**Kick-off: two-tray humanoid waiter robot**

Restaurants that can't fill their serving shifts want a robot that carries dishes from the kitchen to the tables and draws guests in. We will build one with a head, a face and arms, which follows a floor strip. Plan for 150 a year.

**Site (given)**
- The strip is 50 mm wide over magnetic tape, with 13.56 MHz cards at the stops.
- Floors are hard and level, often freshly mopped, with tile lips up to 2 mm. There are no ramps.

**Size**
- 1.2 to 1.55 m tall, at most 650 mm wide and 950 mm long. It turns on the spot within a 1.3 m circle.
- At most 55 kg empty, so that two people can lift it over a doorstep.
- One tray rim lies 750 to 930 mm above the floor, the other no lower than 450 mm. Each tray has at least 300 x 200 mm of flat floor.

**Work**
- 5 kg on each tray.
- With both trays full, a guest may lean with 150 N on the front of either, in the middle or at the side. The robot must neither tip nor bend.
- At least 0.7 m/s. It stops within 0.5 m when loaded, also on wet tile.
- It sees people, chairs and table tops ahead, and knows when the upper tray has been emptied.
- One press of a stop control brakes the drives, while the robot can still report.
- 24 V, to suit the chargers we already supply; about 60 W while driving. One charge lasts an 8 hour shift, half of it driving.

**Service**
- Battery, wheels and motors come out with the body in place. Nobody may have to touch a live battery post inside the robot.

**Cost**
- Works cost of at most €3,000, with tooling written off over three years.

Processes and suppliers are open.

## Design

**A waiter that guests lean on**

The payload is small. The hard case is a guest's hand, 150 N on the front of a full lower tray, far ahead of the wheels. It settles the casters, the batteries and the frame, so I start there.

I put the drive axle in the middle, so that the robot turns about its own centre. The lower tray reaches 517 mm ahead of the axle. My mass estimate is 44.3 kg, or 435 N, with its centre about 6 mm behind the axle. Four casters at the corners of the base would touch the floor 145 mm ahead of the axle when trailing. About that line the robot holds 435 x 0.151 = 66 N m, while the trays and a hand on the front rim take 49 x (0.150 + 0.227) + 150 x 0.372 = 74 N m. It tips. So I add two nose casters astride the strip, which touch at 194 mm. Now 435 x 0.200 = 87 N m stands against 49 x (0.101 + 0.178) + 150 x 0.323 = 62 N m. At a front corner, about the line from nose to corner caster, it is 61.

That sum also chooses the battery. A lithium pack of equal energy might weigh 4 kg instead of 12.2. Losing 8.2 kg at 341 mm behind the front casters costs 27 N m, and leaves 60 against 62. Two sealed lead-acid blocks behind the axle are cheaper, and their weight does a job. They hold 2 x 12 x 22 = 528 Wh. The shift needs 4 h at 60 W and 4 h at about 10 W, or 280 Wh.

**Keeping two wheels on the floor among six casters**

With six unsprung casters, a fixed drive wheel would hang in the first hollow. I spring the drive wheels and leave the casters unsprung, so the body stays level. Each wheel sits on a welded rocker that swings about a pin 100 mm ahead of the axle and 52 mm above the floor. A 4.2 N/mm spring, preloaded by 13 mm at a lever of 136 mm, gives 74 N at the wheel. The unit's own weight makes it about 100 N. The pivot is low because braking unloads the wheel by 52/100 of the braking force. Rubber buffers end the travel at 8 mm down and 2.5 mm up.

Starting at 0.28 m/s² with 54 kg takes 15 N, and rolling perhaps 10 N. Two 25 W gearmotors, rated at 1.47 N m, give 2 x 1.47 / 0.06 = 49 N on 120 mm wheels, and 103 N at peak. At 150 rpm they would reach 0.94 m/s; the controller holds 0.72.

If the body heels onto one wheel, that wheel may carry all 530 N. I keep this off the gearhead: a jaw coupling passes torque only, and the axle runs in two 6001 bearings. The wheel's mid-plane lies 5.5 mm outside the middle of the outer bearing, which then sees 530 x 22.5 / 17 = 700 N, far below its static rating.

The base plate is 6 mm aluminium, because steel would disturb the tape's field under the two track sensors. The decks are aluminium too, which saves mass.

**Trays on arms that don't move**

Motorised shoulders would have to hold the trays against the hand: 49 x (0.333 + 0.410) + 150 x 0.555 = 120 N m about the mast. Guests gain nothing from it, so the arms are fixed. The shells don't carry the trays either, as 3 mm plastic would creep. A metal frame does: tray carrier, two bent arm tubes, an aluminium shoulder bar and a 40 x 40 x 2 mast. The mast's section modulus is about 3,470 mm³, so 120 N m gives 35 MPa, or 43 with the hand at the side, of 235, and mild steel will do.

The arm tubes work harder. With the hand at a front corner, one arm takes all of it and half of the trays: 83 + 18 = 101 N m. The 25 x 2 tube keeps 508 mm³ at its cross-bolt hole, which gives 199 MPa, so I choose S355. The bar's ends are slit, so that the cross bolts clamp the tubes and take out their play.

At the mast's foot, a bare 5 mm deck would let the body lean by about a degree. A folded channel under it, 50 mm deep, has about sixty times the deck's second moment of area and leads the load out to the pillars.

The lower tray hangs from three 14 mm rods. Shared evenly, the load bends each to about 80 MPa at the top. With the hand at the side, one rod alone would see 150 x 359 / 269 = 200 MPa; a 10 mm rod would see 150 x 359 / 98 = 549, above the 355 MPa yield of S355. Two bearers welded across all three rods and a brace on the middle one spread it. How well they do so needs a load test.

The upper tray sits on a pan on a 20 kg single-point load cell, with four adjustable stops beneath. Its front edge lies 55 mm ahead of its pads, so a hand on the corner would tilt it. Two catches, cut from 10 mm aluminium plate and screwed to the pan's sides, reach round the rim and hold it down; one alone may take 150 x 55 / 90 = 92 N. One screw each frees the tray for washing.

**A gown without an expensive mould**

Injection moulding the skirt might need a €60,000 tool. Over 450 robots that is €133 each, for one shell. Hand-laid fibreglass needs little tooling but many hours. I mould the large shells rotationally in PA6: each comes out closed and in one piece, and a router opens it. The process asks for outside edges of R6.5 or more and an even wall, and its sizes scatter. So the skirt hangs from the mast and laps 26 mm over the band that stands on the base plate, with foam in the 4.5 mm gap. Neither has to meet the other's edge.

Hatch, battery door and trays are vacuum formed. The upper arms are small, simple and two to a robot, so they justify an injection mould. The neck and elbows are printed. The frame is laser-cut sheet, sawn bar, turned posts and bent tube, with no tooling beyond a few jigs.

**Seeing, stopping and wiring**

Two ultrasonic sensors in the skirt look past the lower tray, and one in the carrier's nose covers table tops. A fourth looks back. Four infrared sensors cover the first 0.3 m of the upper and the rear one. The low pair trips at 0.68 m, which leaves about 0.38 m ahead of the tray.

The stop button breaks the motor relay's coil. At rest the relay lays the motors on a 2.7 ohm resistor, so they brake without power while the logic stays on.

Motor leads leave in a slack loop for the rocker's swing. The loom climbs beside the mast. The carrier's leads run through the arm tubes and unplug at the carrier. The batteries ride on a tray whose plug parts both poles as it slides out.

**Building it, and getting back in**

Drive units, casters and decks go onto the base plate first, then the mast with its boards. The band is lowered over them, then skirt and torso as one. The shoulder bar slides through the torso; arms, head and carrier follow, and the battery and the trays come last. For service, the battery leaves through its door. The motors' tails stand 36 mm apart, so either motor draws out inward and leaves the same way. A wheel slides off its axle and tilts out through a gap in the floor.

**Check against the memo**

- Height 1,377 mm, width about 561 over the skirt's raised panels, or some 610 once the band's foot covers anti-tip feet 300 mm out, length 828, within 1,200 to 1,550, 650 and 950: met.
- Turning circle 1.09 m, of 1.3: met.
- Mass: 44 kg estimated. Adding up the pieces points nearer 49; both are under 55, and leave at least 6 kg for the feet and contact edge still to come. To be weighed.
- Tray rims at 845 and 510 mm, flat floors of about 336 x 236, for 750 to 930, 450 and 300 x 200 asked: met.
- 5 kg a tray: met, at 18,200 / 508 = 36 MPa in each arm tube of S355.
- 150 N lean: it doesn't tip, though the rear casters lift and it nods by a degree or so. Strength and stiffness of the frame, above all with the hand at the side of the lower tray: to be tested. The middle rod stands 8.6 mm off the skirt. A 10 mm rod, 10.7 mm off, might touch it above an estimated 80 N; this one bends a quarter as much, but the carrier and the arms bend as before. So I count its clearance at 150 N as missed: what they all bend together has to be worked out, and the gap made to suit. Catches on the pan hold the upper tray down. The stops lie behind that tray's front edge, so the load cell still takes part of a lean there: also to be tested.
- Speed 0.72 m/s, for 0.7 asked: met.
- Strip and cards: the track sensors ride 12 mm up and need 10 mm over the tape, whose thickness has to be asked; following and reading are to be tested.
- Stopping: from 0.83 m/s I estimate 0.34 m dry and 0.38 m wet, and the wet figure uses up the sensors' 0.38 m. That is too thin beside people, so the controller holds 0.72 m/s: 0.38 x 0.72 / 0.83 makes it 0.33 m at most, inside the 0.5 m asked. With 49 kg empty it could be 0.33 x 59 / 54 = 0.36, too thin again, so stronger springs or an earlier trip must widen the gap. To be tested.
- 2 mm lips: an estimated 98 N of the 103 N available. With 200 N on the drive wheels, and 51 N more as the thrust presses them down, that takes a friction of 0.39, which dry tile gives and wet tile may not. From a standstill on a freshly mopped floor I count it as missed, and dry too: 49 kg would put some 23 N more on the nose casters and take about 108 N. Larger casters, or stronger motors and springs, have to be worked out before release. With a run-up, it is to be tested. Stalled at a lip, the robot backs off and takes a run-up, once, and only if its sensors see the way clear. If they don't, or if it stalls again, the relay drops and brakes the drives. The climb costs about 108 N over 10 mm of travel, or 1.1 J, and 59 kg at 0.3 m/s bring 2.7 J.
- Sight ahead, emptied upper tray, and a stop that leaves the logic on: provided, to be tested. The lower tray isn't weighed.
- 24 V: met by two 12 V blocks. Your chargers aren't shown to suit: they must give 28.8 V and fit a three-pole socket, which has to be asked. 60 W and 8 hours: 280 of 528 Wh by estimate, to be tested.
- Service with the body on, and no live post to touch inside: met.
- Cost: not costed, so the €3,000 stays open; parts, labour and tooling must be priced before release. Lead-acid blocks, fixed arms, rotational moulds and untooled sheet metal serve it.

The trade-offs are mine. A side push at the shoulder lifts casters at about 30 N and overturns the robot at about 95 N, since 435 x 0.2175 / 0.99 = 96; the narrow base sets that. With full trays, a push from behind does it at (87 - 14) / 0.99 = 74 N. That is too little among guests, and I count it as missed: anti-tip feet must stand 300 mm out all round, which makes it 435 x (0.30 - 0.006) / 0.99 = 129 N at the weakest, from ahead, less what the tilt costs until they touch, and widens the band's foot, but not the skirt, which has to clear the rods; a push test has to show that this is enough. What carries them past the casters, the wheels and the battery door, and how the band's foot covers them, has to be worked out. There is no bumper and no holding brake, and small casters with 8 mm of droop rule out sills and ramps. I count the bumper as missed too: a contact edge ahead of the lower tray and round the band must break the relay's coil. Its mounting, leads and give have to be worked out, and how hard the robot still pushes has to be measured. The model below has only two feet, 242 mm behind the axle, and neither this edge nor the gap that the middle rod needs; feet all round, edge and gap must be in it before its release. The wheel bearings' own lips are their only seals against mop water. That they last isn't shown: a shield has to be worked out and tried wet.

design.py (build123d, millimetres) builds the pieces and their assembly, and ends with product, the parts list, where each made piece names the folder of its shop programs. Its other words: bodies: what moves as one, the first standing still; joins: how the copies of a body hold; joints: a tree, each at 0 in the pose drawn; stops: copies that meet at the end of a range; rolls: how it runs on the floor; springs: their two ends; cables: drawn only; order: each copy with the way it comes from, and how far; show: about six seconds of the product at work; along: threaded on before the wire is fixed; prop: only held or worked on; carries: the load of its use; yearly: how many are made in a year; spec: the ratings, loads, sizes and flows of such a product; drives: what moves each axis; tools: tool points with their payload. Part 1 of 4:

FILE: design.py
"""Two-tray humanoid waiter robot that follows a floor strip. It faces -y, and its left is +x."""
import functools
import math

from build123d import *


YEARLY = 150
WALL = 3
SHELL_EDGE = 6.5  # on the outside edges of the shells, so that the powder fills them
CLEAR = {3: 3.4, 4: 4.5, 5: 5.5, 6: 6.6, 8: 9}  # clearance holes
SIDES = (1, -1)  # left, right
LEAD_IN = 0.5  # chamfer on shaft ends and seats
EDGE_BREAK = 0.3  # milled on the cut edges of plates that a hand meets and the tumbler can't take; left out of the solids

# Band and skirt
FLOOR_Z = 30  # top of the base plate
BAND_R, BAND_EDGE = 270, 16
HIP_R, HIP_Z, HIP_BLEND = 275, 310, 250
WAIST_R, WAIST_Z = 120, 720
HEM_Z, HEM_RISE_Y, HEM_RISE, HEM_BLEND = 230, -135, 42, 90  # level round the back and sides, rising to the front
HEM_LAP, HEM_PLAY = 26, 4.5  # the skirt hangs from the mast and laps over the band, so their heights may scatter
HEM_STRIP_RISE, HEM_STRIP_W, HEM_STRIP_T = 3, 10, 6  # foam in the lap keeps it even all round
FOOT_HOLE_R, RIM_HOLE_R, RIM_EDGE, WAIST_HOLE_R = 238, 226, 8, 85  # inside the flanges
BAND_SCREW_R, WAIST_SCREW_R = 246, 100
BODY_SCREWS = [(side * 42, 88) for side in SIDES]  # they hold skirt and torso on the mast, and lie under the neck's opening
WHEEL_GAP_X, WHEEL_GAP_L, WHEEL_GAP_W = 214, 45, 126  # a wheel slides off its axle and tilts out through it
POCKET_X, POCKET_Z, POCKET_TILT, POCKET_DRAFT, POCKET_DEPTH = 280, 310, 17, 38, 50
TEARDROP = [(-66, 38), (48, 32), (30, 142)]  # centres of its three corners
POCKET_R, POCKET_EDGE, PANEL_R, PANEL_T = 38, 12, 22, 2
HATCH_Z, HATCH_W, HATCH_H, HATCH_R, HATCH_T, HATCH_LAP = 510, 190, 250, 20, 2.5, 26
DOOR_Z, DOOR_W, DOOR_H, DOOR_T, DOOR_SCREW_ANGLE, DOOR_SCREW_Z = 130, 226, 192, 2.5, 22, 60  # battery door, behind
DOORWAY_W, DOORWAY_TOP, DOORWAY_Y = 178, 218, 216  # it has no sill
LOW_SENSOR_ANGLE, LOW_SENSOR_Z, LOW_SENSOR_DIP, LOW_SENSOR_OUT = 11, 430, 5, 6  # behind the lower tray; their 60 degree cones meet the floor beyond the 0.68 m at which they trip
REAR_SENSOR_X, REAR_SENSOR_Z, REAR_SONAR_Z, REAR_SONAR_RISE, REAR_SENSOR_OUT = 55, 282, 340, 5, 3  # they look straight back along the strip
CHARGE_ANGLE, CHARGE_Z = 135, 150
SENSOR_D, SENSOR_L, SENSOR_HOLE_D, BUTTON_D, BUTTON_HOLE_D = 18, 40, 18.5, 22, 22.5  # M18 x 1 sensors, IEC 60947-5-1 panel holes

# Sculpted shells. A row: place along the axis, half width, from, to, fullness (2 is an ellipse)
TORSO_ROWS = [(-10, 118, -118, 118, 2), (50, 130, -116, 130, 2.1), (130, 147, -118, 144, 2.3), (190, 164, -117, 153, 2.6),
              (240, 178, -109, 158, 2.9), (285, 184, -92, 159, 3), (320, 178, -68, 154, 2.8), (348, 144, -36, 142, 2.4),
              (363, 92, -6, 128, 2), (369, 56, 14, 114, 2)]
TORSO_H, TORSO_SIDE, TORSO_BACK = 364, 160, 132
HEAD_ROWS = [(-92, 78, 44, 230, 2), (-62, 100, 12, 252, 2), (-22, 118, -14, 264, 2.1), (23, 123, -19, 267, 2.1),
             (73, 116, 4, 262, 2.1), (123, 99, 54, 251, 2.1), (173, 79, 108, 237, 2.1), (215, 57, 137, 220, 2),
             (239, 34, 154, 205, 2), (249, 10, 171, 188, 2)]
CAP_ROWS = [(-10, 78, -62, 100, 2.3), (30, 80, -56, 93, 2.3), (62, 73, -46, 79, 2.3), (88, 56, -28, 61, 2.2),
            (102, 32, -8, 41, 2), (107, 10, 8, 25, 2)]
FOREARM_ROWS = [(14, 33, -33, 33, 2), (70, 39, -38, 38, 2), (125, 40, -39, 39, 2), (200, 35, -32, 32, 2), (268, 28, -26, 26, 2),
                (300, 29, -26, 26, 2), (342, 34, -28, 28, 2.2), (372, 28, -22, 22, 2.1), (385, 15, -13, 13, 2), (388, 6, -5, 5, 2)]

# Neck and head
NECK_Y, NECK_D, NECK_H = 62, 106, 26
NECK_SINK, NECK_HOLE_D = 8, NECK_D + 4  # the neck dips freely into the torso
NECK_Z = WAIST_Z + TORSO_H
HEAD_Z = NECK_Z + NECK_H
NECK_PLATE_D, NECK_SCREWS, NECK_CABLE_Y = 94, [(-31, 0), (31, 0), (0, 33)], 6
FACE_Y, FACE_Z, FACE_TILT = -58, 144, 7
FACE_W, FACE_H, FACE_CROWN, FACE_T, FACE_LAND = 184, 220, 20, 1.8, 7
MASK_T, MASK_STUD_Y, MAGNET_X, MAGNET_Y, MAGNET_D = 1, 97, 22, 96, 10  # the face pulls off its magnets
MAGNET_HOLE_D = MAGNET_D + 0.1
EYE_X, EYE_R, EYE_BAND, EYE_SPAN, PUPIL_D, EYE_PLAY = 43, 32, 11, 156, 16, 0.3
EYE_BOARD_D, EYE_POST_R = 76, 18
EAR_X, EAR_Y, EAR_Z, EAR_W, EAR_H, EAR_CROWN, EAR_RIM = 126, 8, 146, 62, 78, 5, 6
EAR_HOLE_D, SPEAKER_D, NECK_CABLE_D, SHOULDER_HOLE_D = 30, 40, 20, 56
EAR_BOND = 0.1  # adhesive under the ear cap's rim
EAR_GATE_Y, EAR_GATE_R, EAR_GATE_DRAFT = 13, 1.5, 3  # the cap is gated on a pip in its hollow, whose vestige stands free in the head's sound hole

# Arms: fixed, with the forearms turned inward
ARM_X, ARM_Y, ELBOW_Z, ARM_IN = 212, 38, 778, 10
CAP_Z, ELBOW_R, FOREARM_START = 962, 34, 24
SLEEVE_TOP_R, SLEEVE_FOOT_R, SLEEVE_FOOT, SLEEVE_KNEE, SLEEVE_TOP = 32, 39, 23, 104, CAP_Z - 2 - ELBOW_Z
SLEEVE_SKIN, SLEEVE_HUB = 2.4, 30
CAP_WINDOW_W, CAP_WINDOW_H, CAP_SLOT_W, CAP_SCREW_X, CAP_SCREW_Y = 112, 58, 30, 176, 44
CAP_BAR_L, CAP_BAR_W, CAP_BAR_T, CAP_BAR_SCREW_Y, CAP_BAR_TAP_DEPTH = 104, 20, 12, 9, 14
CORE_D, CORE_WALL, CORE_BEND, CORE_REACH = 25, 2, 50, 215
HAND_BAR_H, HAND_BAR_T, HAND_BAR_FROM, HAND_BAR_TO, HAND_SCREWS = 18, 10, 195, 364, (250.7, 353)  # the rear screws pass between the lower tray's rods
HAND_ROLL = 10  # the hand screws dip inward, so that a driver passes under the other arm
HAND_SPACER_D, HAND_SPACER_L, HAND_HOLE_D, FOREARM_HOLE_D = 14, 34, 14.5, 50
LEAD_AT, LEAD_HOLE_D, LEAD_BORE, LEAD_BUSH_FROM, LEAD_BUSH_L = 160, 14, 12, 8, 31  # the leads leave the arm short of the hand bar, through a bush that passes a JST PH plug

# Trays and their carrier
TRAY_W, TRAY_D, TRAY_H, TRAY_T, TRAY_R, TRAY_RIM, TRAY_DRAFT = 390, 290, 18, 2.6, 34, 14, 25
UPPER_TRAY_Y, LOWER_TRAY_Y, LOWER_TRAY_Z = -295, -372, 492
CARRIER_T, CARRIER_Z, CARRIER_REAR, CARRIER_FRONT, CARRIER_SIDE, CARRIER_NOSE = 3, 794, -128, -345, 34, 42
CARRIER_SENSOR_X, CARRIER_SENSOR_Z = 50, 770  # the ultrasonic sensor between the two sees table tops and all up to the shoulders
ROD_D, ROD_BEND, HANGER_X, HANGER_TOP_Y, HANGER_LEAN, HANGER_FOOT = 14, 21, 122, -158, 12.5, 28
BRACE_TOP_Y, BRACE_LAP_Z, BRACE_LAP = -275, 528, 24
BEARER_Y, BEARER_W, TRAY_CATCH = 70, 22, 13
CELL_Y, CELL_L, CELL_W, CELL_H, CELL_PITCH, CELL_HOLES_X, SHIM_T = -255, 130, 30, 22, 106, 7.5, 2
PAN_W, PAN_D, PAN_T, PAD_X, PAD_Y, PAD_D, PAD_H = 320, 220, 3, 140, 90, 20, 4
CATCH_W, CATCH_T, CATCH_Z = 10, 4, 12  # they hold the upper tray down by its rim; their screws lie so far above the pan's underside
STOPS, STOP_GAP = [(side * x, y) for x, y in ((84, -322), (104, -205)) for side in SIDES], 1.5  # set under the pan, they spare the load cell
WRIST_PLUG_X, WRIST_PLUG_Y, WRIST_PLUG, WRIST_PLUG_PITCH = 62, -165, (12, 26, 8), 18  # the carrier unplugs here
PAN_Z = CARRIER_Z + 2 * SHIM_T + CELL_H
UPPER_TRAY_Z = PAN_Z + PAN_T + PAD_H
DISH_X, DISH_Y = 68, -262

# Drive units
WHEEL_D, WHEEL_W, TRACK = 120, 25, 435  # the rim passes between the axle's end and the band
AXLE_Z, AXLE_D, SHAFT_D, FLAT = WHEEL_D / 2, 12, 10, 4.5
GEAR_SQUARE, GEAR_L, GEAR_OFFSET, GEAR_PCD, PILOT_D, SHAFT_L = 80, 49, 15, 94, 34, 32  # 80 mm GN gearhead
CHEEK_T, INNER_X, OUTER_X = 4, 137, 191  # the motors' tails stand 36 apart, so either draws out of its rocker and leaves by the battery door
ROCKER_X, CHEEK_GAP = (INNER_X + OUTER_X + CHEEK_T) / 2, OUTER_X - INNER_X - CHEEK_T
COUPLING_X, COUPLING_D, COUPLING_L, SET_SCREW_IN = INNER_X + 16, 25, 34, 7
BEARING_D, BEARING_W, HOUSING_L, HOUSING_D, FLANGE_D, FLANGE_T, FLANGE_PCD = 28, 8, 25, 38, 60, 6, 48  # 6001 bearings
HUB_X, HUB_L, COLLAR_D, COLLAR_L, STUB_L = OUTER_X + HOUSING_L, 21, 16, 3, 15
KEY_W, KEY_L, KEY_SEAT = 4, 14, 2.5  # DIN 6885 A 4 x 4
PIVOT_Y, PIVOT_Z, NOSE_R = -100, 52, 16  # a long, low arm, so that braking takes little load off the wheel
PIN_D, TUBE_D, TUBE_NECK_D, TUBE_L, BUSH_D, BUSH_L, BUSH_FLANGE = 10, 25, 22, 62, 14, 12, 2
SUPPORT_W, SUPPORT_GAP, SUPPORT_SCREW_X = 32, 66.8, 15
SPRING_Y, SEAT_Z, SEAT_W, SEAT_TAB = 36, 76, 40, 16
SPRING_D, SPRING_WIRE, SPRING_COILS, SPRING_PRELOAD = 25, 3, 18, 13  # 4.2 N/mm; with its unit's weight a wheel bears 100 N, and the casters keep the rest
DROOP, BUMP = 4.6, 1.4  # at the wheel 8 mm down into a dip, and 2.5 up, where it props the body against heeling
GUIDE_AF, GUIDE_D, BUFFER_D, BUFFER_T, DROOP_GAP, BUMP_GAP, STUD_L = 14, 10, 16, 3, 11.6, 3.5, 12
RELIEF_D, RELIEF_W, STUD_POINT, TAP_DEPTH = 4.6, 2, 0.7, 18
PIN_HEAD_D, PIN_HEAD_H, AXLE_TAP_DEPTH, FLAT_L = 14, 3, 16, 12

# Chassis
PLATE_T, PLATE_R, TAIL_R, TAIL_W, SUPPORT_T = 6, 254, 267, 172, 4  # the plate is aluminium, which leaves the tape's field alone; its tail lies in the doorway
CASTER_X, CASTER_Y = 145, 165  # four rigid casters, as far out as the band allows, hold the body level, as the drive wheels are sprung
NOSE_CASTER_X, NOSE_CASTER_Y = 49, -214  # two more stand astride the strip, under the trays
GLIDE_X, GLIDE_Y, GLIDE_D, GLIDE_H, GLIDE_WEB = 64, 242, 25, 18, 7  # anti-tip feet behind, 6 off the floor
CASTER_H, CASTER_WHEEL_D, CASTER_TRAIL, CASTER_HOLES, CASTER_WELL_D = 68, 50, 20, 44, 96
CASTER_DECK_Z, CASTER_POST_L = CASTER_H + PLATE_T, CASTER_H - FLOOR_Z
BATTERY_L, BATTERY_W, BATTERY_H, BATTERY_Y, BATTERY_SHEET = 181, 77, 167, 147, 3  # 12 V 22 Ah blocks, strapped side by side on a tray that slides out backward
STRAP_W, STRAP_BEND, STRAP_FOOT, STRAP_STUD_OUT = 50, 9, 21, 14
STRAP_PAD_T, STRAP_SQUEEZE, STRAP_PAD_X = 6, 2, 14
HANDLE_Z, HANDLE_PITCH, HANDLE_T, SLED_STUD_L = 120, 110, 2, 16
KEEPER_X, KEEPER_Y, KEEPER_D, KEEPER_L, LOCK_X, LOCK_Y = 46, 45, 8, 4, 40, 252  # the tray runs under two shoulder screws in front, and two screws lock it behind
TERMINAL_X, TERMINAL_Y, TERMINAL_D, TERMINAL_H = 76, -26, 12, 5
BOOT_D, BOOT_BORE, BOOT_H, POLE_LEAD_Z, FUSE_L = 18, 11.6, 13, 6.5, 30  # insulating boots, stretched over the posts; the one on plus holds the fuse
SOCKET_Z, SOCKET_BODY, SOCKET_LUG_X, SOCKET_LUG_T, BATTERY_PLUG, PLUG_LUG_X, PLUG_GRIP = 165, (19, 12), 14, 3, (16, 8, 22), 19, 0.05  # the tray plugs itself in as it goes home
BRACKET_FOOT, BRACKET_SCREW_X, BRACKET_SCREW_Y, BATTERY_GROMMET_Y = 32, 14, 20, -5
TRACK_SENSOR_Y, TRACK_SENSOR_L, TRACK_SENSOR_W, TRACK_SENSOR_H = 148, 88, 30, 12  # one at each end, under the plate
SENSOR_SCREW_X, SENSOR_LUG_T, FLOOR_GROMMET_AT, FLOOR_GROMMET_D = 50, 3, (-100, 84), 20
READER_AT, READER_SCREW_X, READER_WINDOW, READER_FINGER = (0, -92), 29, (84, 66), 12  # the window keeps the plate 18 off the reader's coil
PILLAR_AF, PILLAR_X, PILLAR_Y, UPPER_PILLAR_L, MID_T, TOP_T = 12, 95, 158, 100, 3, 5
MID_Z, DECK_W, DECK_END = 230, 224, PILLAR_Y + 16
CHANNEL_T, CHANNEL_W, CHANNEL_H, CHANNEL_SCREWS, TOP_REAR = 3, 102, 50, (-PILLAR_Y, -70, 172), 184  # a channel under the top deck leads the mast's moment out to the pillars
DECK_SLOT_Y, DECK_SLOT_L, DECK_SLOT_W = -88, 110, 42  # lightening, through both
LOWER_PILLAR_L = MID_Z - CASTER_DECK_Z
TOP_Z = MID_Z + MID_T + UPPER_PILLAR_L
GROMMET_D, TIE_SLOT = 30, (4, 9, 24)  # a tie through each slot grips its loom; the ties are left out
RESISTOR_AT, RESISTOR_LUGS, RESISTOR_L, EARTH_AT = (-80, 45), [(9.9, 9.15), (-9.9, -9.15)], 49, (-68, 150)
GROMMET_X, SIGNAL_Y, POWER_Y, WAIST_GROMMET_X, WAIST_GROMMET_Y = 78, -10, 100, 44, 46
BOARD_T, STANDOFF_D, STANDOFF_L = 1.6, 4.2, 12
DRIVER_W, DRIVER_D, DRIVER_X, DRIVER_DROP = 60, 50, 38, 85  # under the main board
MAIN_W, MAIN_D, MAIN_Z, MAIN_PLATE_T, BOARD_INSET = 150, 100, 540, 2, 4.5  # all three boards stand on the mast and face the hatch
# Sockets on the boards, from each board's middle
MAIN_SOCKETS = {"left rear infrared": (57, 42), "relay": (30, 42), "stop button": (12, 42), "screen": (-12, 42), "power button": (-25, 42), "supply": (-41, 42),
                "right rear infrared": (-57, 42), "left ultrasonic": (58, -43), "left front infrared": (45, -43), "load cell": (29, -43), "microphone": (14, -33),
                "left eye": (14, -43), "right eye": (-14, -43), "speaker": (-29, -43), "right front infrared": (-45, -43), "right ultrasonic": (-58, -43),
                "left driver": (68, 26), "left encoder": (68, 11), "front track": (68, -4), "card reader": (68, -19),
                "right driver": (-68, 26), "right encoder": (-68, 11), "rear track": (-68, -4), "rear ultrasonic": (44, 42), "upper ultrasonic": (-14, -33)}
DRIVER_SOCKETS = {"supply": (-22, 0), "motor": (22, 0), "control": (0, 19)}
EYE_SOCKET_X, PLUG_H = 17, 6
RAIL_Y, RAIL_L, RAIL_SCREW_X, RAIL_H, MODULE_W = 135, 120, 53, 7.5, 18  # EN 60715 rail 35 x 7.5
MAST, MAST_WALL, FOOT_W, FOOT_T, FOOT_SCREW, WAIST_T = 40, 2, 100, 6, 36, 3
BAR_W, BAR_H, BAR_L = MAST, 25, 468  # it lies on the mast's end, and the saddle ties it down behind
BAR_Z = CAP_Z + WALL + CAP_BAR_T + BAR_H / 2
SADDLE_T, SADDLE_L, SADDLE_LAP, SADDLE_SCREW_X, SADDLE_TAP_DEPTH = 6, 84, 50, 28, 20
SOCKET_D, BOLT_HOLE_D, LIGHTENING_D = CORE_D + 0.2, 6.2, 24.5  # in the shoulder bar
SLIT_W, SLIT_ROOT = 6, 36  # the bar's ends are slit to this far inside the sockets, so that the shoulder bolts, at 7 N m, draw them shut on the arm cores
HEAD_HOLE_D = 11  # passes a screw's head
NECK_POST_Y = ARM_Y - (SOCKET_D - CORE_D) / 2  # the neck bolt's head bears on the post and clamps it to the front of its socket
SOCKETS, LIGHTENING = [(x, 0) for x in (ARM_X, 0, -ARM_X)], [(side * x, 0) for side in SIDES for x in range(65, 136, 35)]
MAST_Z = TOP_Z + TOP_T + FOOT_T
MAST_L = BAR_Z - BAR_H / 2 - MAST_Z
SCREEN_Z, SCREEN_W, SCREEN_H, SCREEN_SCREWS, BEZEL_T = 966, 163, 97, (92, 28), 4  # case of a 7 inch panel
SCREEN_PLAY = 2  # all round the case and under its bezel, for the scatter of the torso
BUTTON_X, BUTTON_Z = 26, 852
NUT_PLATE_L, NUT_PLATE_W, NUT_PLATE_T, PANEL_NUT_T = 24, 15, 5, 4

CONE = math.degrees(math.atan2(HIP_R - WAIST_R, WAIST_Z - HIP_Z))
BAND_HIP_R, BAND_HIP_Z = HIP_R - WALL - HEM_PLAY, HIP_Z - (WALL + HEM_PLAY) * math.tan(math.radians(CONE / 2))
BAND_LEAN = math.degrees(math.atan2(BAND_R - BAND_HIP_R, BAND_HIP_Z - FLOOR_Z))


# ---------------------------------------------------------------- places
def sin(angle):
    return math.sin(math.radians(angle))


def cos(angle):
    return math.cos(math.radians(angle))


def tan(angle):
    return math.tan(math.radians(angle))


def at(point, way=(0, 0, 1), across=None):
    """The place whose z points along way."""
    return Plane(origin=point, x_dir=across, z_dir=way).location


def ring(radius, count, start=0):
    return [(radius * cos(start + 360 * k / count), radius * sin(start + 360 * k / count)) for k in range(count)]


def corners(x, y, centre=(0, 0)):
    return [(centre[0] + i * x, centre[1] + j * y) for j in (-1, 1) for i in (1, -1)]


def on_axle(side, x, y=0, up=0):
    """Beside the wheel axis: z points outward, y up."""
    return at((side * x, y, AXLE_Z + up), (side, 0, 0), (0, side, 0))


def on_pivot(side, x):
    return on_axle(side, x, PIVOT_Y, PIVOT_Z - AXLE_Z)


def on_arm(side):
    """At the elbow: x runs along the forearm, z up."""
    return Pos(side * ARM_X, ARM_Y, ELBOW_Z) * Rot(0, 0, -90 - side * ARM_IN)


def on_forearm(side):
    """As at the elbow, rolled inward about the forearm."""
    return on_arm(side) * Rot(side * HAND_ROLL, 0, 0)


def on_hand(side, along, inward):
    """Beside the hand bar: z points under the other hand."""
    return on_forearm(side) * at((along, -side * inward, 0), (0, -side, 0), (1, 0, 0))


def skirt_radius(z):
    return WAIST_R + (WAIST_Z - z) * tan(CONE)


def hip_radius(z):
    """The skirt's, from the hem to the top of its blend."""
    start = HIP_Z - HIP_BLEND * tan(CONE / 2)
    return HIP_R - HIP_BLEND + math.sqrt(HIP_BLEND ** 2 - max(z - start, 0) ** 2)


def band_radius(z):
    return BAND_R - (z - FLOOR_Z) * tan(BAND_LEAN)


def on_cone(angle, z, radius, lean):
    """On a wall that leans inward: z points out of it, x up its slope."""
    out = Vector(cos(angle), sin(angle), 0)
    return at(out * radius + Vector(0, 0, z), out * cos(lean) + Vector(0, 0, sin(lean)), Vector(0, 0, cos(lean)) - out * sin(lean))


def on_skirt(angle, z):
    return on_cone(angle, z, skirt_radius(z), CONE)


def on_band(angle, z):
    return on_cone(angle, z, band_radius(z), BAND_LEAN)


def on_hip(x, z, rise=0):
    """Just outside the blend of the skirt's back: z points backward."""
    return at((x, math.sqrt(hip_radius(z) ** 2 - x ** 2) + REAR_SENSOR_OUT, z), (0, cos(rise), sin(rise)))


def on_back(x, z, inward=0):
    return at((x, TORSO_BACK - inward, z), (0, 1, 0), (0, 0, 1))


def sag(half, radius):
    """How far a flat piece stands off a hollow wall."""
    return half * half / (2 * radius)


POCKET = Plane((POCKET_X, 0, POCKET_Z), x_dir=(0, 1, 0), z_dir=(cos(POCKET_TILT), 0, sin(POCKET_TILT)))
FACE = Plane((0, FACE_Y, FACE_Z), x_dir=(1, 0, 0), z_dir=(0, -cos(FACE_TILT), sin(FACE_TILT)))
HEAD = Pos(0, NECK_Y, HEAD_Z)
MASK = HEAD * FACE.location
HATCH = on_skirt(90, HATCH_Z)
DOOR, CHARGER = on_band(90, DOOR_Z), on_band(CHARGE_ANGLE, CHARGE_Z)
DOORWAY = at((0, DOORWAY_Y, FLOOR_Z), (0, 1, 0), (0, 0, 1))
DOOR_SCREWS = [on_band(*point) for point in corners(DOOR_SCREW_ANGLE, DOOR_SCREW_Z, (90, DOOR_Z))]
MAIN = at((0, ARM_Y + MAST / 2, MAIN_Z), (0, 1, 0), (1, 0, 0))
ENDS = [Rot(0, 0, 180), Rot(0, 0, 0)]  # turn what lies at the rear to the front, or leave it
FRONT_WELLS = [(side * x, y) for x, y in ((CASTER_X, -CASTER_Y), (NOSE_CASTER_X, NOSE_CASTER_Y)) for side in SIDES]
CASTER_WELLS, PILLARS = [*FRONT_WELLS, *((side * CASTER_X, CASTER_Y) for side in SIDES)], corners(PILLAR_X, PILLAR_Y)
FRONT_POSTS, REAR_POSTS = [(side * x, y) for side in SIDES for x, y in ((104, -204), (78, -128))], [(93, 118), (93, 204), (150, 106)]  # under the caster decks
CASTER_POSTS = [*FRONT_POSTS, *((side * x, y) for side in SIDES for x, y in REAR_POSTS)]
GLIDES, KEEPERS, LOCKS = ([(side * x, y) for side in SIDES] for x, y in ((GLIDE_X, GLIDE_Y), (KEEPER_X, KEEPER_Y), (LOCK_X, LOCK_Y)))
TRACK_SCREWS = corners(SENSOR_SCREW_X, TRACK_SENSOR_Y)
FLOOR_GROMMETS = [(end * FLOOR_GROMMET_AT[0], end * FLOOR_GROMMET_AT[1]) for end in (-1, 1)]
MAGNETS, MASK_STUDS = corners(MAGNET_X, MAGNET_Y), [(0, side * MASK_STUD_Y) for side in SIDES]
MAST_STUDS, CHANNEL_POINTS = corners(FOOT_SCREW, FOOT_SCREW, (0, ARM_Y)), [(side * FOOT_SCREW, y) for side in SIDES for y in CHANNEL_SCREWS]
RESISTOR_SCREWS = [(RESISTOR_AT[0] + x, RESISTOR_AT[1] + y) for x, y in RESISTOR_LUGS]
TORSO_SIDES = [at((side * TORSO_SIDE, ARM_Y, BAR_Z - WAIST_Z), (side, 0, 0)) for side in SIDES]
SCREEN_POINTS = corners(*SCREEN_SCREWS, (0, SCREEN_Z))
EARS = [at((side * EAR_X, EAR_Y, EAR_Z), (side, 0, 0), (0, side, 0)) for side in SIDES]
HATCH_SCREWS = [(90 + side * math.degrees(math.asin((HATCH_W - HATCH_LAP + 2) / 2 / skirt_radius(z))), z) for z in (HATCH_Z - 75, HATCH_Z + 75) for side in SIDES]
REAR_SENSORS, REAR_SONAR = [on_hip(side * REAR_SENSOR_X, REAR_SENSOR_Z) for side in SIDES], on_hip(0, REAR_SONAR_Z, REAR_SONAR_RISE)
LOW_SENSORS = [on_cone(side * LOW_SENSOR_ANGLE - 90, LOW_SENSOR_Z, skirt_radius(LOW_SENSOR_Z), -LOW_SENSOR_DIP) * Pos(0, 0, LOW_SENSOR_OUT) for side in SIDES]
BAND_ANGLES = (27, 64, 116, 153, 207, 243, 297, 333)  # between wheels, casters and battery door
WAIST_ANGLES = range(45, 360, 90)
GEAR_SCREWS = [(x, y + GEAR_OFFSET) for x, y in ring(GEAR_PCD / 2, 4, 45)]
FLANGE_SCREWS = ring(FLANGE_PCD / 2, 4, 45)
DRIVER_HOLES = corners(DRIVER_W / 2 - BOARD_INSET, DRIVER_D / 2 - BOARD_INSET)
MAIN_HOLES = corners(MAIN_W / 2 - BOARD_INSET, MAIN_D / 2 - BOARD_INSET) + [(0, side * (MAIN_D / 2 - BOARD_INSET)) for side in SIDES]
DRIVER_POSTS = [(side * DRIVER_X + x, DRIVER_DROP + y) for side in SIDES for x, y in DRIVER_HOLES]
SIGNAL_GROMMETS = [(side * GROMMET_X, SIGNAL_Y) for side in SIDES]
MID_GROMMETS, DECK_GROMMETS = [*SIGNAL_GROMMETS, (0, BATTERY_GROMMET_Y)], [*SIGNAL_GROMMETS, (-GROMMET_X, POWER_Y)]
WAIST_GROMMETS = [(side * WAIST_GROMMET_X, WAIST_GROMMET_Y) for side in SIDES]
EYE_POSTS = [(side * EYE_X, y) for side in SIDES for y in (EYE_POST_R, -EYE_POST_R)]
SUPPORT_POINTS = [(side * ROCKER_X + x, PIVOT_Y) for side in SIDES for x in (SUPPORT_SCREW_X, -SUPPORT_SCREW_X)]
GUIDES = [(side * ROCKER_X, SPRING_Y) for side in SIDES]
POST_L = SEAT_Z - DROOP_GAP - BUFFER_T - FLOOR_Z
GUIDE_SHANK = DROOP_GAP + BUMP_GAP + 2 * BUFFER_T + CHEEK_T
GUIDE_L = MID_Z - FLOOR_Z - POST_L
SPRING_L = MID_Z - SEAT_Z - CHEEK_T
BATTERY_Z, STRAP_H = FLOOR_Z + BATTERY_SHEET, BATTERY_H + STRAP_PAD_T - STRAP_SQUEEZE
STRAP_FRONT, STRAP_REAR = (BATTERY_Y + way * (BATTERY_L / 2 + STRAP_PAD_T - STRAP_SQUEEZE + BATTERY_SHEET) for way in (-1, 1))  # outside its legs
STRAP_STUDS = [(0, STRAP_FRONT - STRAP_STUD_OUT), (0, STRAP_REAR + STRAP_STUD_OUT)]
PLUG, HANDLE = at((0, STRAP_FRONT, SOCKET_Z), (0, -1, 0), (0, 0, 1)), at((0, STRAP_REAR, HANDLE_Z), (0, 1, 0), (0, 0, 1))
PLUG_STUDS, HANDLE_STUDS = ([place * Pos(side * x, 0) for side in SIDES] for place, x in ((PLUG, PLUG_LUG_X), (HANDLE, HANDLE_PITCH / 2)))
SOCKET = PLUG * Pos(0, 0, SOCKET_LUG_T + BATTERY_PLUG[2] + BATTERY_SHEET)
SOCKET_Y, SOCKET_SCREWS = SOCKET.position.Y, [SOCKET * Pos(side * SOCKET_LUG_X, 0) for side in SIDES]
BRACKET_SCREWS = [(side * BRACKET_SCREW_X, SOCKET_Y + BRACKET_SCREW_Y) for side in SIDES]
SLIT_L = BAR_L / 2 - ARM_X + SLIT_ROOT
CORE_H = BAR_Z + BAR_H / 2 - ELBOW_Z
NECK_POST_L = HEAD_Z - CHEEK_T - BAR_Z + BAR_H / 2
BEARER_Z = LOWER_TRAY_Z - PAD_H - PAN_T
ROD_TOP_Z, TINE_Z = CARRIER_Z - CARRIER_T - ROD_D / 2, BEARER_Z - ROD_D / 2


# ---------------------------------------------------------------- shapes that several pieces use
def eased(rows, count):
    """Rows at even steps on a smooth curve through the given ones."""
    steps = [math.hypot(b[0] - a[0], max(abs(v - u) for u, v in zip(a[1:4], b[1:4]))) for a, b in zip(rows, rows[1:])]
    rates = [[(v - u) / h for u, v in zip(a, b)] for a, b, h in zip(rows, rows[1:], steps)]
    slopes = [rates[0], *([(p * k + q * h) / (h + k) for p, q in zip(a, b)] for a, b, h, k in zip(rates, rates[1:], steps, steps[1:])), rates[-1]]
    out = []
    for i in range(count):
        s, k = i * sum(steps) / (count - 1), 0
        while k < len(steps) - 1 and s > steps[k]:
            s, k = s - steps[k], k + 1
        t, h = s / steps[k], steps[k]
        out.append([(1 + 2 * t) * (1 - t) ** 2 * a + t * (1 - t) ** 2 * h * p + t * t * (3 - 2 * t) * b + t * t * (t - 1) * h * q
                    for a, b, p, q in zip(rows[k], rows[k + 1], slopes[k], slopes[k + 1])])
    return out


def sculpt(rows, axis, wall=0, count=26, around=24):
    """A smooth solid lofted along the axis through the rows; with a wall, the room inside it."""
    grid = []
    for place, half, low, high, full in eased(rows, count):
        grid.append([])
        for k in range(around):
            s, c = sin(360 * k / around), -cos(360 * k / around)
            r = (abs(s) ** full + abs(c) ** full) ** (-1 / full)
            u, v = half * r * s, (low + high) / 2 + (high - low) / 2 * r * c * (-1 if axis == "Z" else 1)
            grid[-1].append(Vector({"X": (place, u, v), "Y": (u, place, v), "Z": (u, v, place)}[axis]))
    if wall:
        def normal(i, k):
            return (grid[min(i + 1, count - 1)][k] - grid[max(i - 1, 0)][k]).cross(grid[i][(k + 1) % around] - grid[i][k - 1]).normalized()
        middle = grid[count // 2]
        depth = math.copysign(wall, normal(count // 2, 0).dot(middle[around // 2] - middle[0]))
        grid = [[p + normal(i, k) * depth for k, p in enumerate(section)] for i, section in enumerate(grid)]
        for section in (grid[0], grid[-1]):
            level = sum(getattr(p, axis) for p in section) / around
            for p in section:
                setattr(p, axis, level)
    return Solid.make_loft([Wire([Edge.make_spline(section, periodic=True, parameters=list(range(around + 1)))]) for section in grid])


def inset(points, depth):
    """An open outline moved to its left by depth."""
    ways = [(Vector(b) - Vector(a)).normalized() for a, b in zip(points, points[1:])]
    lefts = [Vector(-w.Y, w.X) for w in ways]
    pairs = zip([lefts[0], *lefts], [*lefts, lefts[-1]])
    return [Vector(p) + (a + b) * (depth / (1 + a.dot(b))) for p, (a, b) in zip(points, pairs)]


def turned(profile):
    """A solid of revolution about z from (radius, z) points."""
    with BuildPart() as part:
        with BuildSketch(Plane.XZ):
            with BuildLine():
                Polyline(*profile, close=True)
            make_face()
        revolve(axis=Axis.Z)
    return part.part


def folded(middle, thickness, width, radius=None):
    """A strip folded along its middle line (x, z): with that radius, or an inside radius of one thickness."""
    with BuildPart() as part:
        with BuildSketch(Plane.XZ):
            with BuildLine():
                FilletPolyline(*middle, radius=radius or 1.5 * thickness)
            trace(line_width=thickness)
        extrude(amount=width / 2, both=True)
    return part.part


def flange(start, end, thickness, height, angle=90):
    """A flange folded up on the edge start to end of a sheet that lies to its left on z = 0."""
    along = Vector(end) - Vector(start)
    with BuildPart() as part:
        with BuildSketch(Plane(start, x_dir=(along.Y, -along.X, 0), z_dir=-along)):
            with Locations((0, 2 * thickness)):
                Circle(2 * thickness)
                Circle(thickness, mode=Mode.SUBTRACT)
                Polygon((0, 0), (0, -4 * thickness), (4 * thickness * sin(angle), -4 * thickness * cos(angle)), align=None, mode=Mode.INTERSECT)
            with Locations(Pos(0, 2 * thickness) * Rot(0, 0, angle - 90) * Pos(thickness, 0)):
                Rectangle(thickness, height - 2 * thickness, align=Align.MIN)
        extrude(amount=-along.length)
    return part.part


def bent(points, radius, diameter, wall=0):
    """Rod or tube bent through the points."""
    with BuildPart() as part:
        with BuildLine() as path:
            FilletPolyline(*points, radius=radius)
        with BuildSketch(Plane(points[0], z_dir=Vector(points[1]) - Vector(points[0]))):
            Circle(diameter / 2)
            if wall:
                Circle(diameter / 2 - wall, mode=Mode.SUBTRACT)
        sweep(path=path.line)
    return part.part


def holes(points, diameter):
    """Round holes in the open sketch."""
    with Locations(*points):
        Circle(diameter / 2, mode=Mode.SUBTRACT)


def bores(places, diameter, depth=16):
    """Holes in the open part, each half its depth either side of its place."""
    with Locations(*places):
        Cylinder(diameter / 2, depth, mode=Mode.SUBTRACT)


UP = (Align.CENTER, Align.CENTER, Align.MIN)
DOWN = (Align.CENTER, Align.CENTER, Align.MAX)


# ---------------------------------------------------------------- shells
def gown(points, radii, wall):
    """A body of revolution through the points from foot to waist, rounded at each, less the wall."""
    outline = inset([(0, FLOOR_Z), *points, (0, WAIST_Z)], wall)
    with BuildPart() as part:
        with BuildSketch(Plane.XZ) as section:
            Polygon(*outline, align=None)
            for corner, radius in zip(outline[1:4], radii):
                fillet(section.vertices().sort_by_distance(corner)[0], radius - wall)
        revolve(axis=Axis.Z)
    return part.part.rotate(Axis.Z, 90)


def band_gown(wall):
    """Above the hip it runs inside the skirt, at an even distance."""
    points = [(BAND_R, FLOOR_Z), (BAND_HIP_R, BAND_HIP_Z), (BAND_HIP_R - (WAIST_Z - BAND_HIP_Z) * tan(CONE), WAIST_Z)]
    return gown(points, (BAND_EDGE, HIP_BLEND - WALL - HEM_PLAY, SHELL_EDGE), wall)


def above_hem(rise):
    """All that lies more than rise above the hem."""
    far = HIP_R + 50
    line = inset([(-far, HEM_Z + (far + HEM_RISE_Y) * tan(HEM_RISE)), (HEM_RISE_Y, HEM_Z), (far, HEM_Z)], rise)
    with BuildPart() as part:
        with BuildSketch(Plane.YZ) as section:
            Polygon(*line, (far, WAIST_Z + 50), (-far, WAIST_Z + 50), align=None)
            fillet(section.vertices().sort_by_distance(line[1])[0], HEM_BLEND - rise)
        extrude(amount=far, both=True)
    return part.part


def teardrop(radius):
    with BuildSketch() as sketch:
        Polygon(*TEARDROP, align=None)
        offset(amount=radius)
    return sketch.sketch


def pocket(wall):
    """The raised teardrop on the skirt's left, with the recess for its panel."""
    with BuildPart() as part:
        foot = POCKET_R + POCKET_DEPTH * tan(POCKET_DRAFT) - wall / cos(POCKET_DRAFT)
        extrude(Pos(0, 0, -POCKET_DEPTH) * teardrop(foot), POCKET_DEPTH - wall, taper=POCKET_DRAFT)
        fillet(part.faces().sort_by(Axis.Z)[-1].edges(), POCKET_EDGE - wall)
        floor = PANEL_R + 0.5 + wall * tan(22.5)
        extrude(Pos(0, 0, -wall - PANEL_T) * teardrop(floor), PANEL_T + 1, taper=-45, mode=Mode.SUBTRACT)
    return POCKET * part.part


def hem_edges(part, parting):
    """Where the parting face meets the gown's wall."""
    return part.edges().filter_by(lambda e: math.hypot((e @ 0.5).X, (e @ 0.5).Y) > RIM_HOLE_R and parting.shell().distance_to(e @ 0.5) < 0.01 and e.geom_type != GeomType.LINE)


def flat_edges(part, least=400):
    """The edges round a shell's flats, but for the small ones that close its tips."""
    return list(dict.fromkeys(edge for face in part.faces().filter_by(GeomType.PLANE) if face.area > least for edge in face.edges()))


@functools.cache
def band_body(wall=0):
    with BuildPart() as part:
        add(band_gown(wall))
        add(above_hem(HEM_LAP - wall), mode=Mode.SUBTRACT)
        fillet(hem_edges(part, above_hem(HEM_LAP - wall)), RIM_EDGE - wall)
    return part.part


@functools.cache
def skirt_body(wall=0):
    """It runs on under the hem, where it is cut off."""
    with BuildPart() as part:
        add(gown([(HIP_R, FLOOR_Z), (HIP_R, HIP_Z), (WAIST_R, WAIST_Z)], (BAND_EDGE, HIP_BLEND, SHELL_EDGE), wall))
        add([pocket(wall), pocket(wall).mirror(Plane.YZ)])
    return part.part


@functools.cache
def torso_body(wall=0):
    with BuildPart() as part:
        add(sculpt(TORSO_ROWS, "Z", wall))
        with Locations((0, TORSO_BACK - wall, wall)):  # flats for the waist, neck, sleeve caps and back panel
            Box(2 * (TORSO_SIDE - wall), 300, TORSO_H - 2 * wall, align=(Align.CENTER, Align.MAX, Align.MIN), mode=Mode.INTERSECT)
        fillet(flat_edges(part), SHELL_EDGE - wall)
    return part.part


@functools.cache
def head_body(wall=0):
    with BuildPart() as part:
        add(sculpt(HEAD_ROWS, "Y", wall))
        split(bisect_by=FACE.offset(-wall), keep=Keep.BOTTOM)
        split(bisect_by=Plane.XY.offset(wall))
        for side in SIDES:  # the pads under the ears
            for depth in (wall, 34):
                with BuildSketch(Plane((side * (EAR_X - depth), EAR_Y, EAR_Z), x_dir=(0, 1, 0), z_dir=(1, 0, 0))):
                    grow = EAR_RIM + depth * tan(30) - wall / cos(30)
                    Ellipse(EAR_W / 2 + grow, EAR_H / 2 + grow)
            loft()
        fillet(flat_edges(part), SHELL_EDGE - wall)
    return part.part


@functools.cache
def cap_body(wall=0):
    with BuildPart() as part:
        add(sculpt(CAP_ROWS, "X", wall, count=16))
        split(bisect_by=Plane.YZ.offset(wall))
        split(bisect_by=Plane.XY.offset(wall))
        fillet(flat_edges(part), SHELL_EDGE - wall)
    return part.part


@functools.cache
def forearm_body(wall=0):
    with BuildPart() as part:
        add(sculpt(FOREARM_ROWS, "X", wall, count=44, around=16))
        split(bisect_by=Plane.YZ.offset(FOREARM_START + wall))
        fillet(flat_edges(part), SHELL_EDGE - wall)
    return part.part


def rounded(width, height, radius):
    with BuildSketch() as sketch:
        RectangleRounded(width, height, radius)
    return sketch.sketch


def service_opening():
    return rounded(HATCH_H - HATCH_LAP, HATCH_W - 2 * HATCH_LAP, HATCH_R)


def doorway():  # the battery tray slides out through it
    below = 10
    return Pos((DOORWAY_TOP - FLOOR_Z - below) / 2, 0) * rounded(DOORWAY_TOP - FLOOR_Z + below, DOORWAY_W, 8)


def wheel_gap(side):
    return Pos(side * (WHEEL_GAP_X + WHEEL_GAP_L / 2), 0) * rounded(WHEEL_GAP_L, WHEEL_GAP_W, 8)


def screen_opening():
    return rounded(SCREEN_H + 2 * SCREEN_PLAY, SCREEN_W + 2 * SCREEN_PLAY, 4)


def face_opening():
    width = FACE_W - 2 * FACE_LAND - 4
    return rounded(width, width + 8, width / 2 - 1)


def make_band():
    with BuildPart() as part:
        add(band_body())
        add(band_body(WALL), mode=Mode.SUBTRACT)
        bores([(0, 0, FLOOR_Z)], 2 * FOOT_HOLE_R)
        Cylinder(RIM_HOLE_R, WAIST_Z, align=UP, mode=Mode.SUBTRACT)
        bores([Rot(0, 0, angle) * Pos(BAND_SCREW_R, 0, FLOOR_Z) for angle in BAND_ANGLES], CLEAR[5])
        bores([CHARGER], BUTTON_HOLE_D)
        bores([(x, y, FLOOR_Z) for x, y in CASTER_WELLS], CASTER_WELL_D, 6 * WALL)
        for side in SIDES:
            extrude(Pos(0, 0, FLOOR_Z) * wheel_gap(side), 2 * WALL, both=True, mode=Mode.SUBTRACT)
        extrude(DOORWAY * doorway(), BAND_R, mode=Mode.SUBTRACT)
        bores(DOOR_SCREWS, CLEAR[5])
    return part.part


def make_skirt():
    with BuildPart() as part:
        add(skirt_body())
        add(skirt_body(WALL), mode=Mode.SUBTRACT)
        add(above_hem(0), mode=Mode.INTERSECT)
        bores([(0, 0, WAIST_Z)], 2 * WAIST_HOLE_R)
        bores([Rot(0, 0, angle) * Pos(WAIST_SCREW_R, 0, WAIST_Z) for angle in WAIST_ANGLES], CLEAR[5])
        bores([(x, y, WAIST_Z) for x, y in BODY_SCREWS], CLEAR[5])
        extrude(HATCH * service_opening(), 40, both=True, mode=Mode.SUBTRACT)
        bores([on_skirt(*place) for place in HATCH_SCREWS], CLEAR[5])
        bores([*LOW_SENSORS, REAR_SONAR, *REAR_SENSORS], SENSOR_D, 2 * SENSOR_L)
    return part.part


def wall_cone(place, radius, lean, low, high, rise):
    """A shell's wall between two heights, grown by rise, as a cover at that place lies on it."""
    cone = Solid.make_cone(radius(low) + rise / cos(lean), radius(high) + rise / cos(lean), high - low, Plane.XY.offset(low))
    return cone.moved(place.inverse())


def hatch_cone(rise):
    return wall_cone(HATCH, skirt_radius, CONE, HIP_Z, WAIST_Z - 20, rise)


def door_cone(rise):
    return wall_cone(DOOR, band_radius, BAND_LEAN, 0, HIP_Z, rise)


def cover(cone, height, width, thickness, screws):
    with BuildPart() as part:
        with BuildSketch():
            RectangleRounded(height, width, HATCH_R)
        extrude(amount=60, both=True)
        add(cone(thickness), mode=Mode.INTERSECT)
        add(cone(0), mode=Mode.SUBTRACT)
        bores(screws, CLEAR[5])
    return part.part


HATCH_HOLES, DOOR_HOLES = [HATCH.inverse() * on_skirt(*place) for place in HATCH_SCREWS], [DOOR.inverse() * place for place in DOOR_SCREWS]


def make_hatch():
    return cover(hatch_cone, HATCH_H, HATCH_W, HATCH_T, HATCH_HOLES)


def make_battery_door():
    return cover(door_cone, DOOR_H, DOOR_W, DOOR_T, DOOR_HOLES)


def make_side_panel():
    with BuildPart() as part:
        extrude(teardrop(PANEL_R), PANEL_T)
    return part.part


def make_torso():
    with BuildPart() as part:
        add(torso_body())
        add(torso_body(WALL), mode=Mode.SUBTRACT)
        bores([(0, 0, 0)], 2 * WAIST_HOLE_R)
        bores([Rot(0, 0, angle) * Pos(WAIST_SCREW_R, 0, 0) for angle in WAIST_ANGLES], CLEAR[5], 8)
        bores([(0, NECK_Y, TORSO_H)], NECK_HOLE_D)
        bores(TORSO_SIDES, SHOULDER_HOLE_D)
        bores(BODY_SCREWS, CLEAR[5], 8)
        extrude(on_back(0, SCREEN_Z - WAIST_Z) * screen_opening(), -2 * WALL, mode=Mode.SUBTRACT)
        bores([on_back(x, z - WAIST_Z) for x, z in SCREEN_POINTS], CLEAR[5], 8)
        bores([on_back(side * BUTTON_X, BUTTON_Z - WAIST_Z) for side in SIDES], BUTTON_HOLE_D)
    return part.part


def make_head():
    with BuildPart() as part:
        add(head_body())
        add(head_body(WALL), mode=Mode.SUBTRACT)
        extrude(FACE * face_opening(), -WALL - 1, mode=Mode.SUBTRACT)
        bores([FACE.location * Pos(x, y) for x, y in MAGNETS], MAGNET_HOLE_D, 8)
        bores([FACE.location * Pos(x, y) for x, y in MASK_STUDS], CLEAR[4], 8)
        bores(EARS, EAR_HOLE_D)
        bores(NECK_SCREWS, CLEAR[5], 8)
        bores([(0, NECK_CABLE_Y)], NECK_CABLE_D)
    return part.part


def face_dome(wall):
    """The spheroid of which the face is a slice."""
    radius = ((FACE_W / 2 - 1) ** 2 + FACE_CROWN ** 2) / (2 * FACE_CROWN)
    with BuildPart() as part:
        with BuildSketch(Plane((0, 0, FACE_CROWN - radius), x_dir=(0, 1, 0), z_dir=(1, 0, 0))):
            Ellipse(radius * FACE_H / FACE_W - wall, radius - wall)
            Rectangle(2 * FACE_H, 2 * radius, align=(Align.CENTER, Align.MAX), mode=Mode.INTERSECT)
        revolve(axis=Axis((0, 0, FACE_CROWN - radius), (0, 1, 0)))
    return part.part


def face_outline():
    with BuildSketch() as sketch:
        Ellipse(FACE_W / 2, FACE_H / 2)
    return sketch.sketch


def eye(shrink=0):
    """A ring in two arcs, and its pupil."""
    with BuildSketch() as sketch:
        for start in (-EYE_SPAN / 2, 180 - EYE_SPAN / 2):
            SlotArc(Edge.make_circle(EYE_R, start_angle=start, end_angle=start + EYE_SPAN), EYE_BAND - 2 * shrink)
        Circle(PUPIL_D / 2 - shrink)
    return sketch.sketch


def make_visor():
    with BuildPart() as part:
        add(face_dome(0))
        extrude(face_outline(), FACE_T)  # the flange it is bonded by
        add(face_dome(FACE_T), mode=Mode.SUBTRACT)
        split(bisect_by=Plane.XY)
        for side in SIDES:  # the eyes shine through lenses set in the dark face
            extrude(Pos(side * EYE_X, 0) * eye(), 2 * FACE_CROWN, mode=Mode.SUBTRACT)
    return part.part


def make_eye_lens():
    with BuildPart() as part:
        extrude(eye(EYE_PLAY), 2 * FACE_CROWN)
        add(face_dome(0).moved(Pos(-EYE_X, 0, 0)), mode=Mode.INTERSECT)
        Cylinder(EYE_R + EYE_BAND / 2, 1.6, align=UP)
    return part.part


def make_mask():  # carries the face, the lenses and the eye boards
    with BuildPart() as part:
        with BuildSketch():
            add(face_outline())
            for side in SIDES:
                add(Pos(side * EYE_X, 0) * eye(1.5), mode=Mode.SUBTRACT)
            holes(EYE_POSTS, STANDOFF_D)
            holes(MASK_STUDS, 3)
        extrude(amount=MASK_T)
    return part.part


def oval_pad(*rows):
    """A loft through the ear's outline, drawn in by so much at each height."""
    with BuildPart() as part:
        for z, shrink in rows:
            with BuildSketch(Plane.XY.offset(z)):
                Ellipse(EAR_W / 2 - shrink, EAR_H / 2 - shrink)
        loft(ruled=True)
    return part.part


def ear_body():
    return oval_pad((0, 0), (1.5, 0.1), (2.6, 1.2), (3.7, 4.5), (4.6, 10), (EAR_CROWN, 16))

def make_ear():
    with BuildPart() as part:
        add(ear_body())
        add(oval_pad((0, 4), (1.2, 5.5), (2.1, 10.5), (EAR_CROWN / 2, 16)), mode=Mode.SUBTRACT)
        with Locations((0, EAR_GATE_Y)):
            Cone(EAR_GATE_R, EAR_GATE_R + EAR_CROWN / 2 * tan(EAR_GATE_DRAFT), EAR_CROWN / 2, align=UP)
        bores([(0, 0), *ring(5, 6), *ring(10, 12, 15)], 3)  # for the speaker and the microphone
    return part.part


def make_neck():
    with BuildPart() as part:
        Cylinder(NECK_D / 2, NECK_H + NECK_SINK, align=UP)
        Cylinder(NECK_PLATE_D / 2 - 3, NECK_H + NECK_SINK, align=UP, mode=Mode.SUBTRACT)
        with Locations((0, 0, NECK_H + NECK_SINK)):  # the ledge that is bonded under the neck plate
            Cylinder(NECK_PLATE_D / 2 + 0.5, CHEEK_T, align=DOWN, mode=Mode.SUBTRACT)
        chamfer(part.edges().filter_by(GeomType.CIRCLE), 0.5)
    return part.part


def cap_window():  # the way in for the shoulder bar, its bolt and the cap bar
    with BuildSketch() as sketch:
        with Locations((0, CAP_WINDOW_H / 2 - 5)):
            RectangleRounded(CAP_WINDOW_W, CAP_WINDOW_H + 10, 8)
    return sketch.sketch


def cap_slot():  # for the arm core
    with BuildSketch() as sketch:
        SlotCenterPoint(((ARM_X - TORSO_SIDE) / 2, 0), (ARM_X - TORSO_SIDE, 0), CAP_SLOT_W)
    return sketch.sketch


def make_sleeve_cap():
    with BuildPart() as part:
        add(cap_body())
        add(cap_body(WALL), mode=Mode.SUBTRACT)
        extrude(Plane.YZ * cap_window(), SHELL_EDGE + 1, mode=Mode.SUBTRACT)
        extrude(cap_slot(), SHELL_EDGE + 1, mode=Mode.SUBTRACT)
        bores([(CAP_SCREW_X - TORSO_SIDE, side * CAP_SCREW_Y) for side in SIDES], CLEAR[5], 8)  # the rear one takes the screw, on either arm
    return part.part


def upper_arm_body():
    return turned([(0, SLEEVE_FOOT), (SLEEVE_FOOT_R, SLEEVE_FOOT), (SLEEVE_TOP_R + 2, SLEEVE_KNEE), (SLEEVE_TOP_R, SLEEVE_TOP - LEAD_IN), (SLEEVE_TOP_R - LEAD_IN, SLEEVE_TOP), (0, SLEEVE_TOP)])


def make_upper_arm():
    bore, roof, mouth = CORE_D / 2 + 0.2, SLEEVE_TOP - SLEEVE_SKIN, SLEEVE_TOP - SLEEVE_HUB
    with BuildPart() as part:
        add(upper_arm_body())
        add(turned([(0, SLEEVE_TOP), (bore, SLEEVE_TOP), (bore + 0.3, mouth + LEAD_IN), (bore + 0.8, mouth), (bore + 2.2, mouth), (bore + 2.6, roof), (SLEEVE_TOP_R - SLEEVE_SKIN, roof),
                    (SLEEVE_TOP_R + 2 - SLEEVE_SKIN, SLEEVE_KNEE), (SLEEVE_FOOT_R - SLEEVE_SKIN, SLEEVE_FOOT), (0, SLEEVE_FOOT)]), mode=Mode.SUBTRACT)
        fillet(part.edges().filter_by_position(Axis.Z, roof - 0.1, roof + 0.1), SLEEVE_SKIN / 2)  # where the roof meets wall and hub
        with Locations(at((0, 0, 0), (1, 0, 0))):  # the notch over the forearm
            Cone(ELBOW_R - 1, ELBOW_R + 4, 50, align=UP, mode=Mode.SUBTRACT)
    return part.part


def core_path():
    return [(0, 0, CORE_H), (0, 0, 0), (CORE_REACH, 0, 0)]


def make_elbow():
    with BuildPart() as part:
        with BuildSketch():
            with BuildLine():
                spigot = FOREARM_HOLE_D / 2 - 0.3
                Polyline((0, ELBOW_R), (FOREARM_START, ELBOW_R), (FOREARM_START, spigot), (FOREARM_START + 4, spigot), (FOREARM_START + 5, spigot - 1),
                         (FOREARM_START + 5, 0), (-ELBOW_R, 0))
                RadiusArc((-ELBOW_R, 0), (0, ELBOW_R), ELBOW_R)
            make_face()
        revolve(axis=Axis.X)
        add(bent(core_path(), CORE_BEND, CORE_D + 0.4), mode=Mode.SUBTRACT)
        with BuildSketch(Plane.XZ):  # open to the front, so that it goes on from behind
            with Locations((CORE_REACH / 2, CORE_REACH / 2)):
                RectangleRounded(CORE_REACH, CORE_REACH, CORE_BEND)
        extrude(amount=CORE_D / 2 + 0.25, both=True, mode=Mode.SUBTRACT)
    return part.part


def make_forearm():
    with BuildPart() as part:
        add(forearm_body())
        add(forearm_body(WALL), mode=Mode.SUBTRACT)
        bores([at((FOREARM_START, 0, 0), (1, 0, 0))], FOREARM_HOLE_D)
        bores([at((along, -30, 0), (0, 1, 0)) for along in HAND_SCREWS], HAND_HOLE_D, 30)
        bores([at((LEAD_AT, -30, 0), (0, 1, 0))], LEAD_HOLE_D, 30)
    return part.part


def tray_hollow(wall):
    """The tray's hollow grown by wall, with the slab that lies on its rim."""
    lip = TRAY_RIM + TRAY_T * tan(45 - TRAY_DRAFT / 2)
    depth = TRAY_H - TRAY_T
    shrink = lip + depth * tan(TRAY_DRAFT) - wall * tan(45 - TRAY_DRAFT / 2)
    with BuildPart() as part:
        with BuildSketch(Plane.XY.offset(TRAY_T - wall)):
            RectangleRounded(TRAY_W - 2 * shrink, TRAY_D - 2 * shrink, TRAY_R + 6 - shrink)
        extrude(amount=depth, taper=-TRAY_DRAFT)
        with Locations((0, 0, TRAY_H - wall)):
            Box(TRAY_W + 60, TRAY_D + 60, 20, align=UP)
        rim = part.edges().filter_by_position(Axis.Z, TRAY_H - wall - 0.1, TRAY_H - wall + 0.1).filter_by(lambda e: abs(e.center().X) < TRAY_W / 2 and abs(e.center().Y) < TRAY_D / 2)
        fillet(rim, 6 - wall)
        fillet(part.faces().sort_by(Axis.Z)[0].edges(), 6 + wall)
    return part.part


def make_tray():
    with BuildPart() as part:
        with BuildSketch():
            RectangleRounded(TRAY_W, TRAY_D, TRAY_R)
        extrude(amount=TRAY_H)
        add(tray_hollow(TRAY_T), mode=Mode.INTERSECT)
        add(tray_hollow(0), mode=Mode.SUBTRACT)
    return part.part


# ---------------------------------------------------------------- chassis
def rounded_outline(points, radius):
    """A polygon with round corners."""
    with BuildSketch() as outline:
        Polygon(*points, align=None)
        fillet(outline.vertices(), radius)
    return outline.sketch


def mirrored(half):
    """A whole outline from its left half."""
    return [*half, *((-x, y) for x, y in reversed(half))]


def make_base_plate():
    tongue, rim, gap, gearhead, motor = 16, PLATE_R + 10, WHEEL_GAP_W / 2, INNER_X - 11, INNER_X - GEAR_L - 6
    window = [(motor, -48), (gearhead, -48), (gearhead, -gap), (rim, -gap), (rim, gap), (ROCKER_X + tongue, gap), (ROCKER_X + tongue, SPRING_Y - 14),
              (ROCKER_X - tongue, SPRING_Y - 14), (ROCKER_X - tongue, 60), (gearhead, 60), (gearhead, 48), (motor, 48)]
    reader_screws = [(READER_AT[0] + side * READER_SCREW_X, READER_AT[1]) for side in SIDES]
    with BuildPart() as part:
        with BuildSketch():
            Circle(TAIL_R)
            Rectangle(TAIL_W, TAIL_R + 10, align=(Align.CENTER, Align.MIN), mode=Mode.INTERSECT)
            Circle(PLATE_R)
            for side in SIDES:  # open to the rim, for the wheel to come off
                add(rounded_outline([(side * x, y) for x, y in window][::side], 4), mode=Mode.SUBTRACT)
            holes(CASTER_WELLS, CASTER_WELL_D)
            with Locations((0, NOSE_CASTER_Y)):
                Rectangle(2 * NOSE_CASTER_X, CASTER_WELL_D, mode=Mode.SUBTRACT)
            with Locations(READER_AT):
                RectangleRounded(*READER_WINDOW, 16, mode=Mode.SUBTRACT)
            for side, (x, y) in zip(SIDES, reader_screws):  # two fingers carry the reader
                with Locations((x + side * READER_FINGER, y)):
                    SlotCenterToCenter(2 * READER_FINGER, READER_FINGER)
            holes(CASTER_POSTS + GUIDES + SUPPORT_POINTS, CLEAR[6])
            holes([(BAND_SCREW_R * cos(angle), BAND_SCREW_R * sin(angle)) for angle in BAND_ANGLES], CLEAR[5])
            holes(FLOOR_GROMMETS, FLOOR_GROMMET_D)
            holes(TRACK_SCREWS + reader_screws, 4)
            holes(GLIDES + LOCKS, 5)
            holes(KEEPERS, 6)
        extrude(amount=PLATE_T)
    return part.part


CASTER_EAR = CASTER_HOLES / 2 + 9  # half the width of a deck's seat for a caster; the band passes down over it
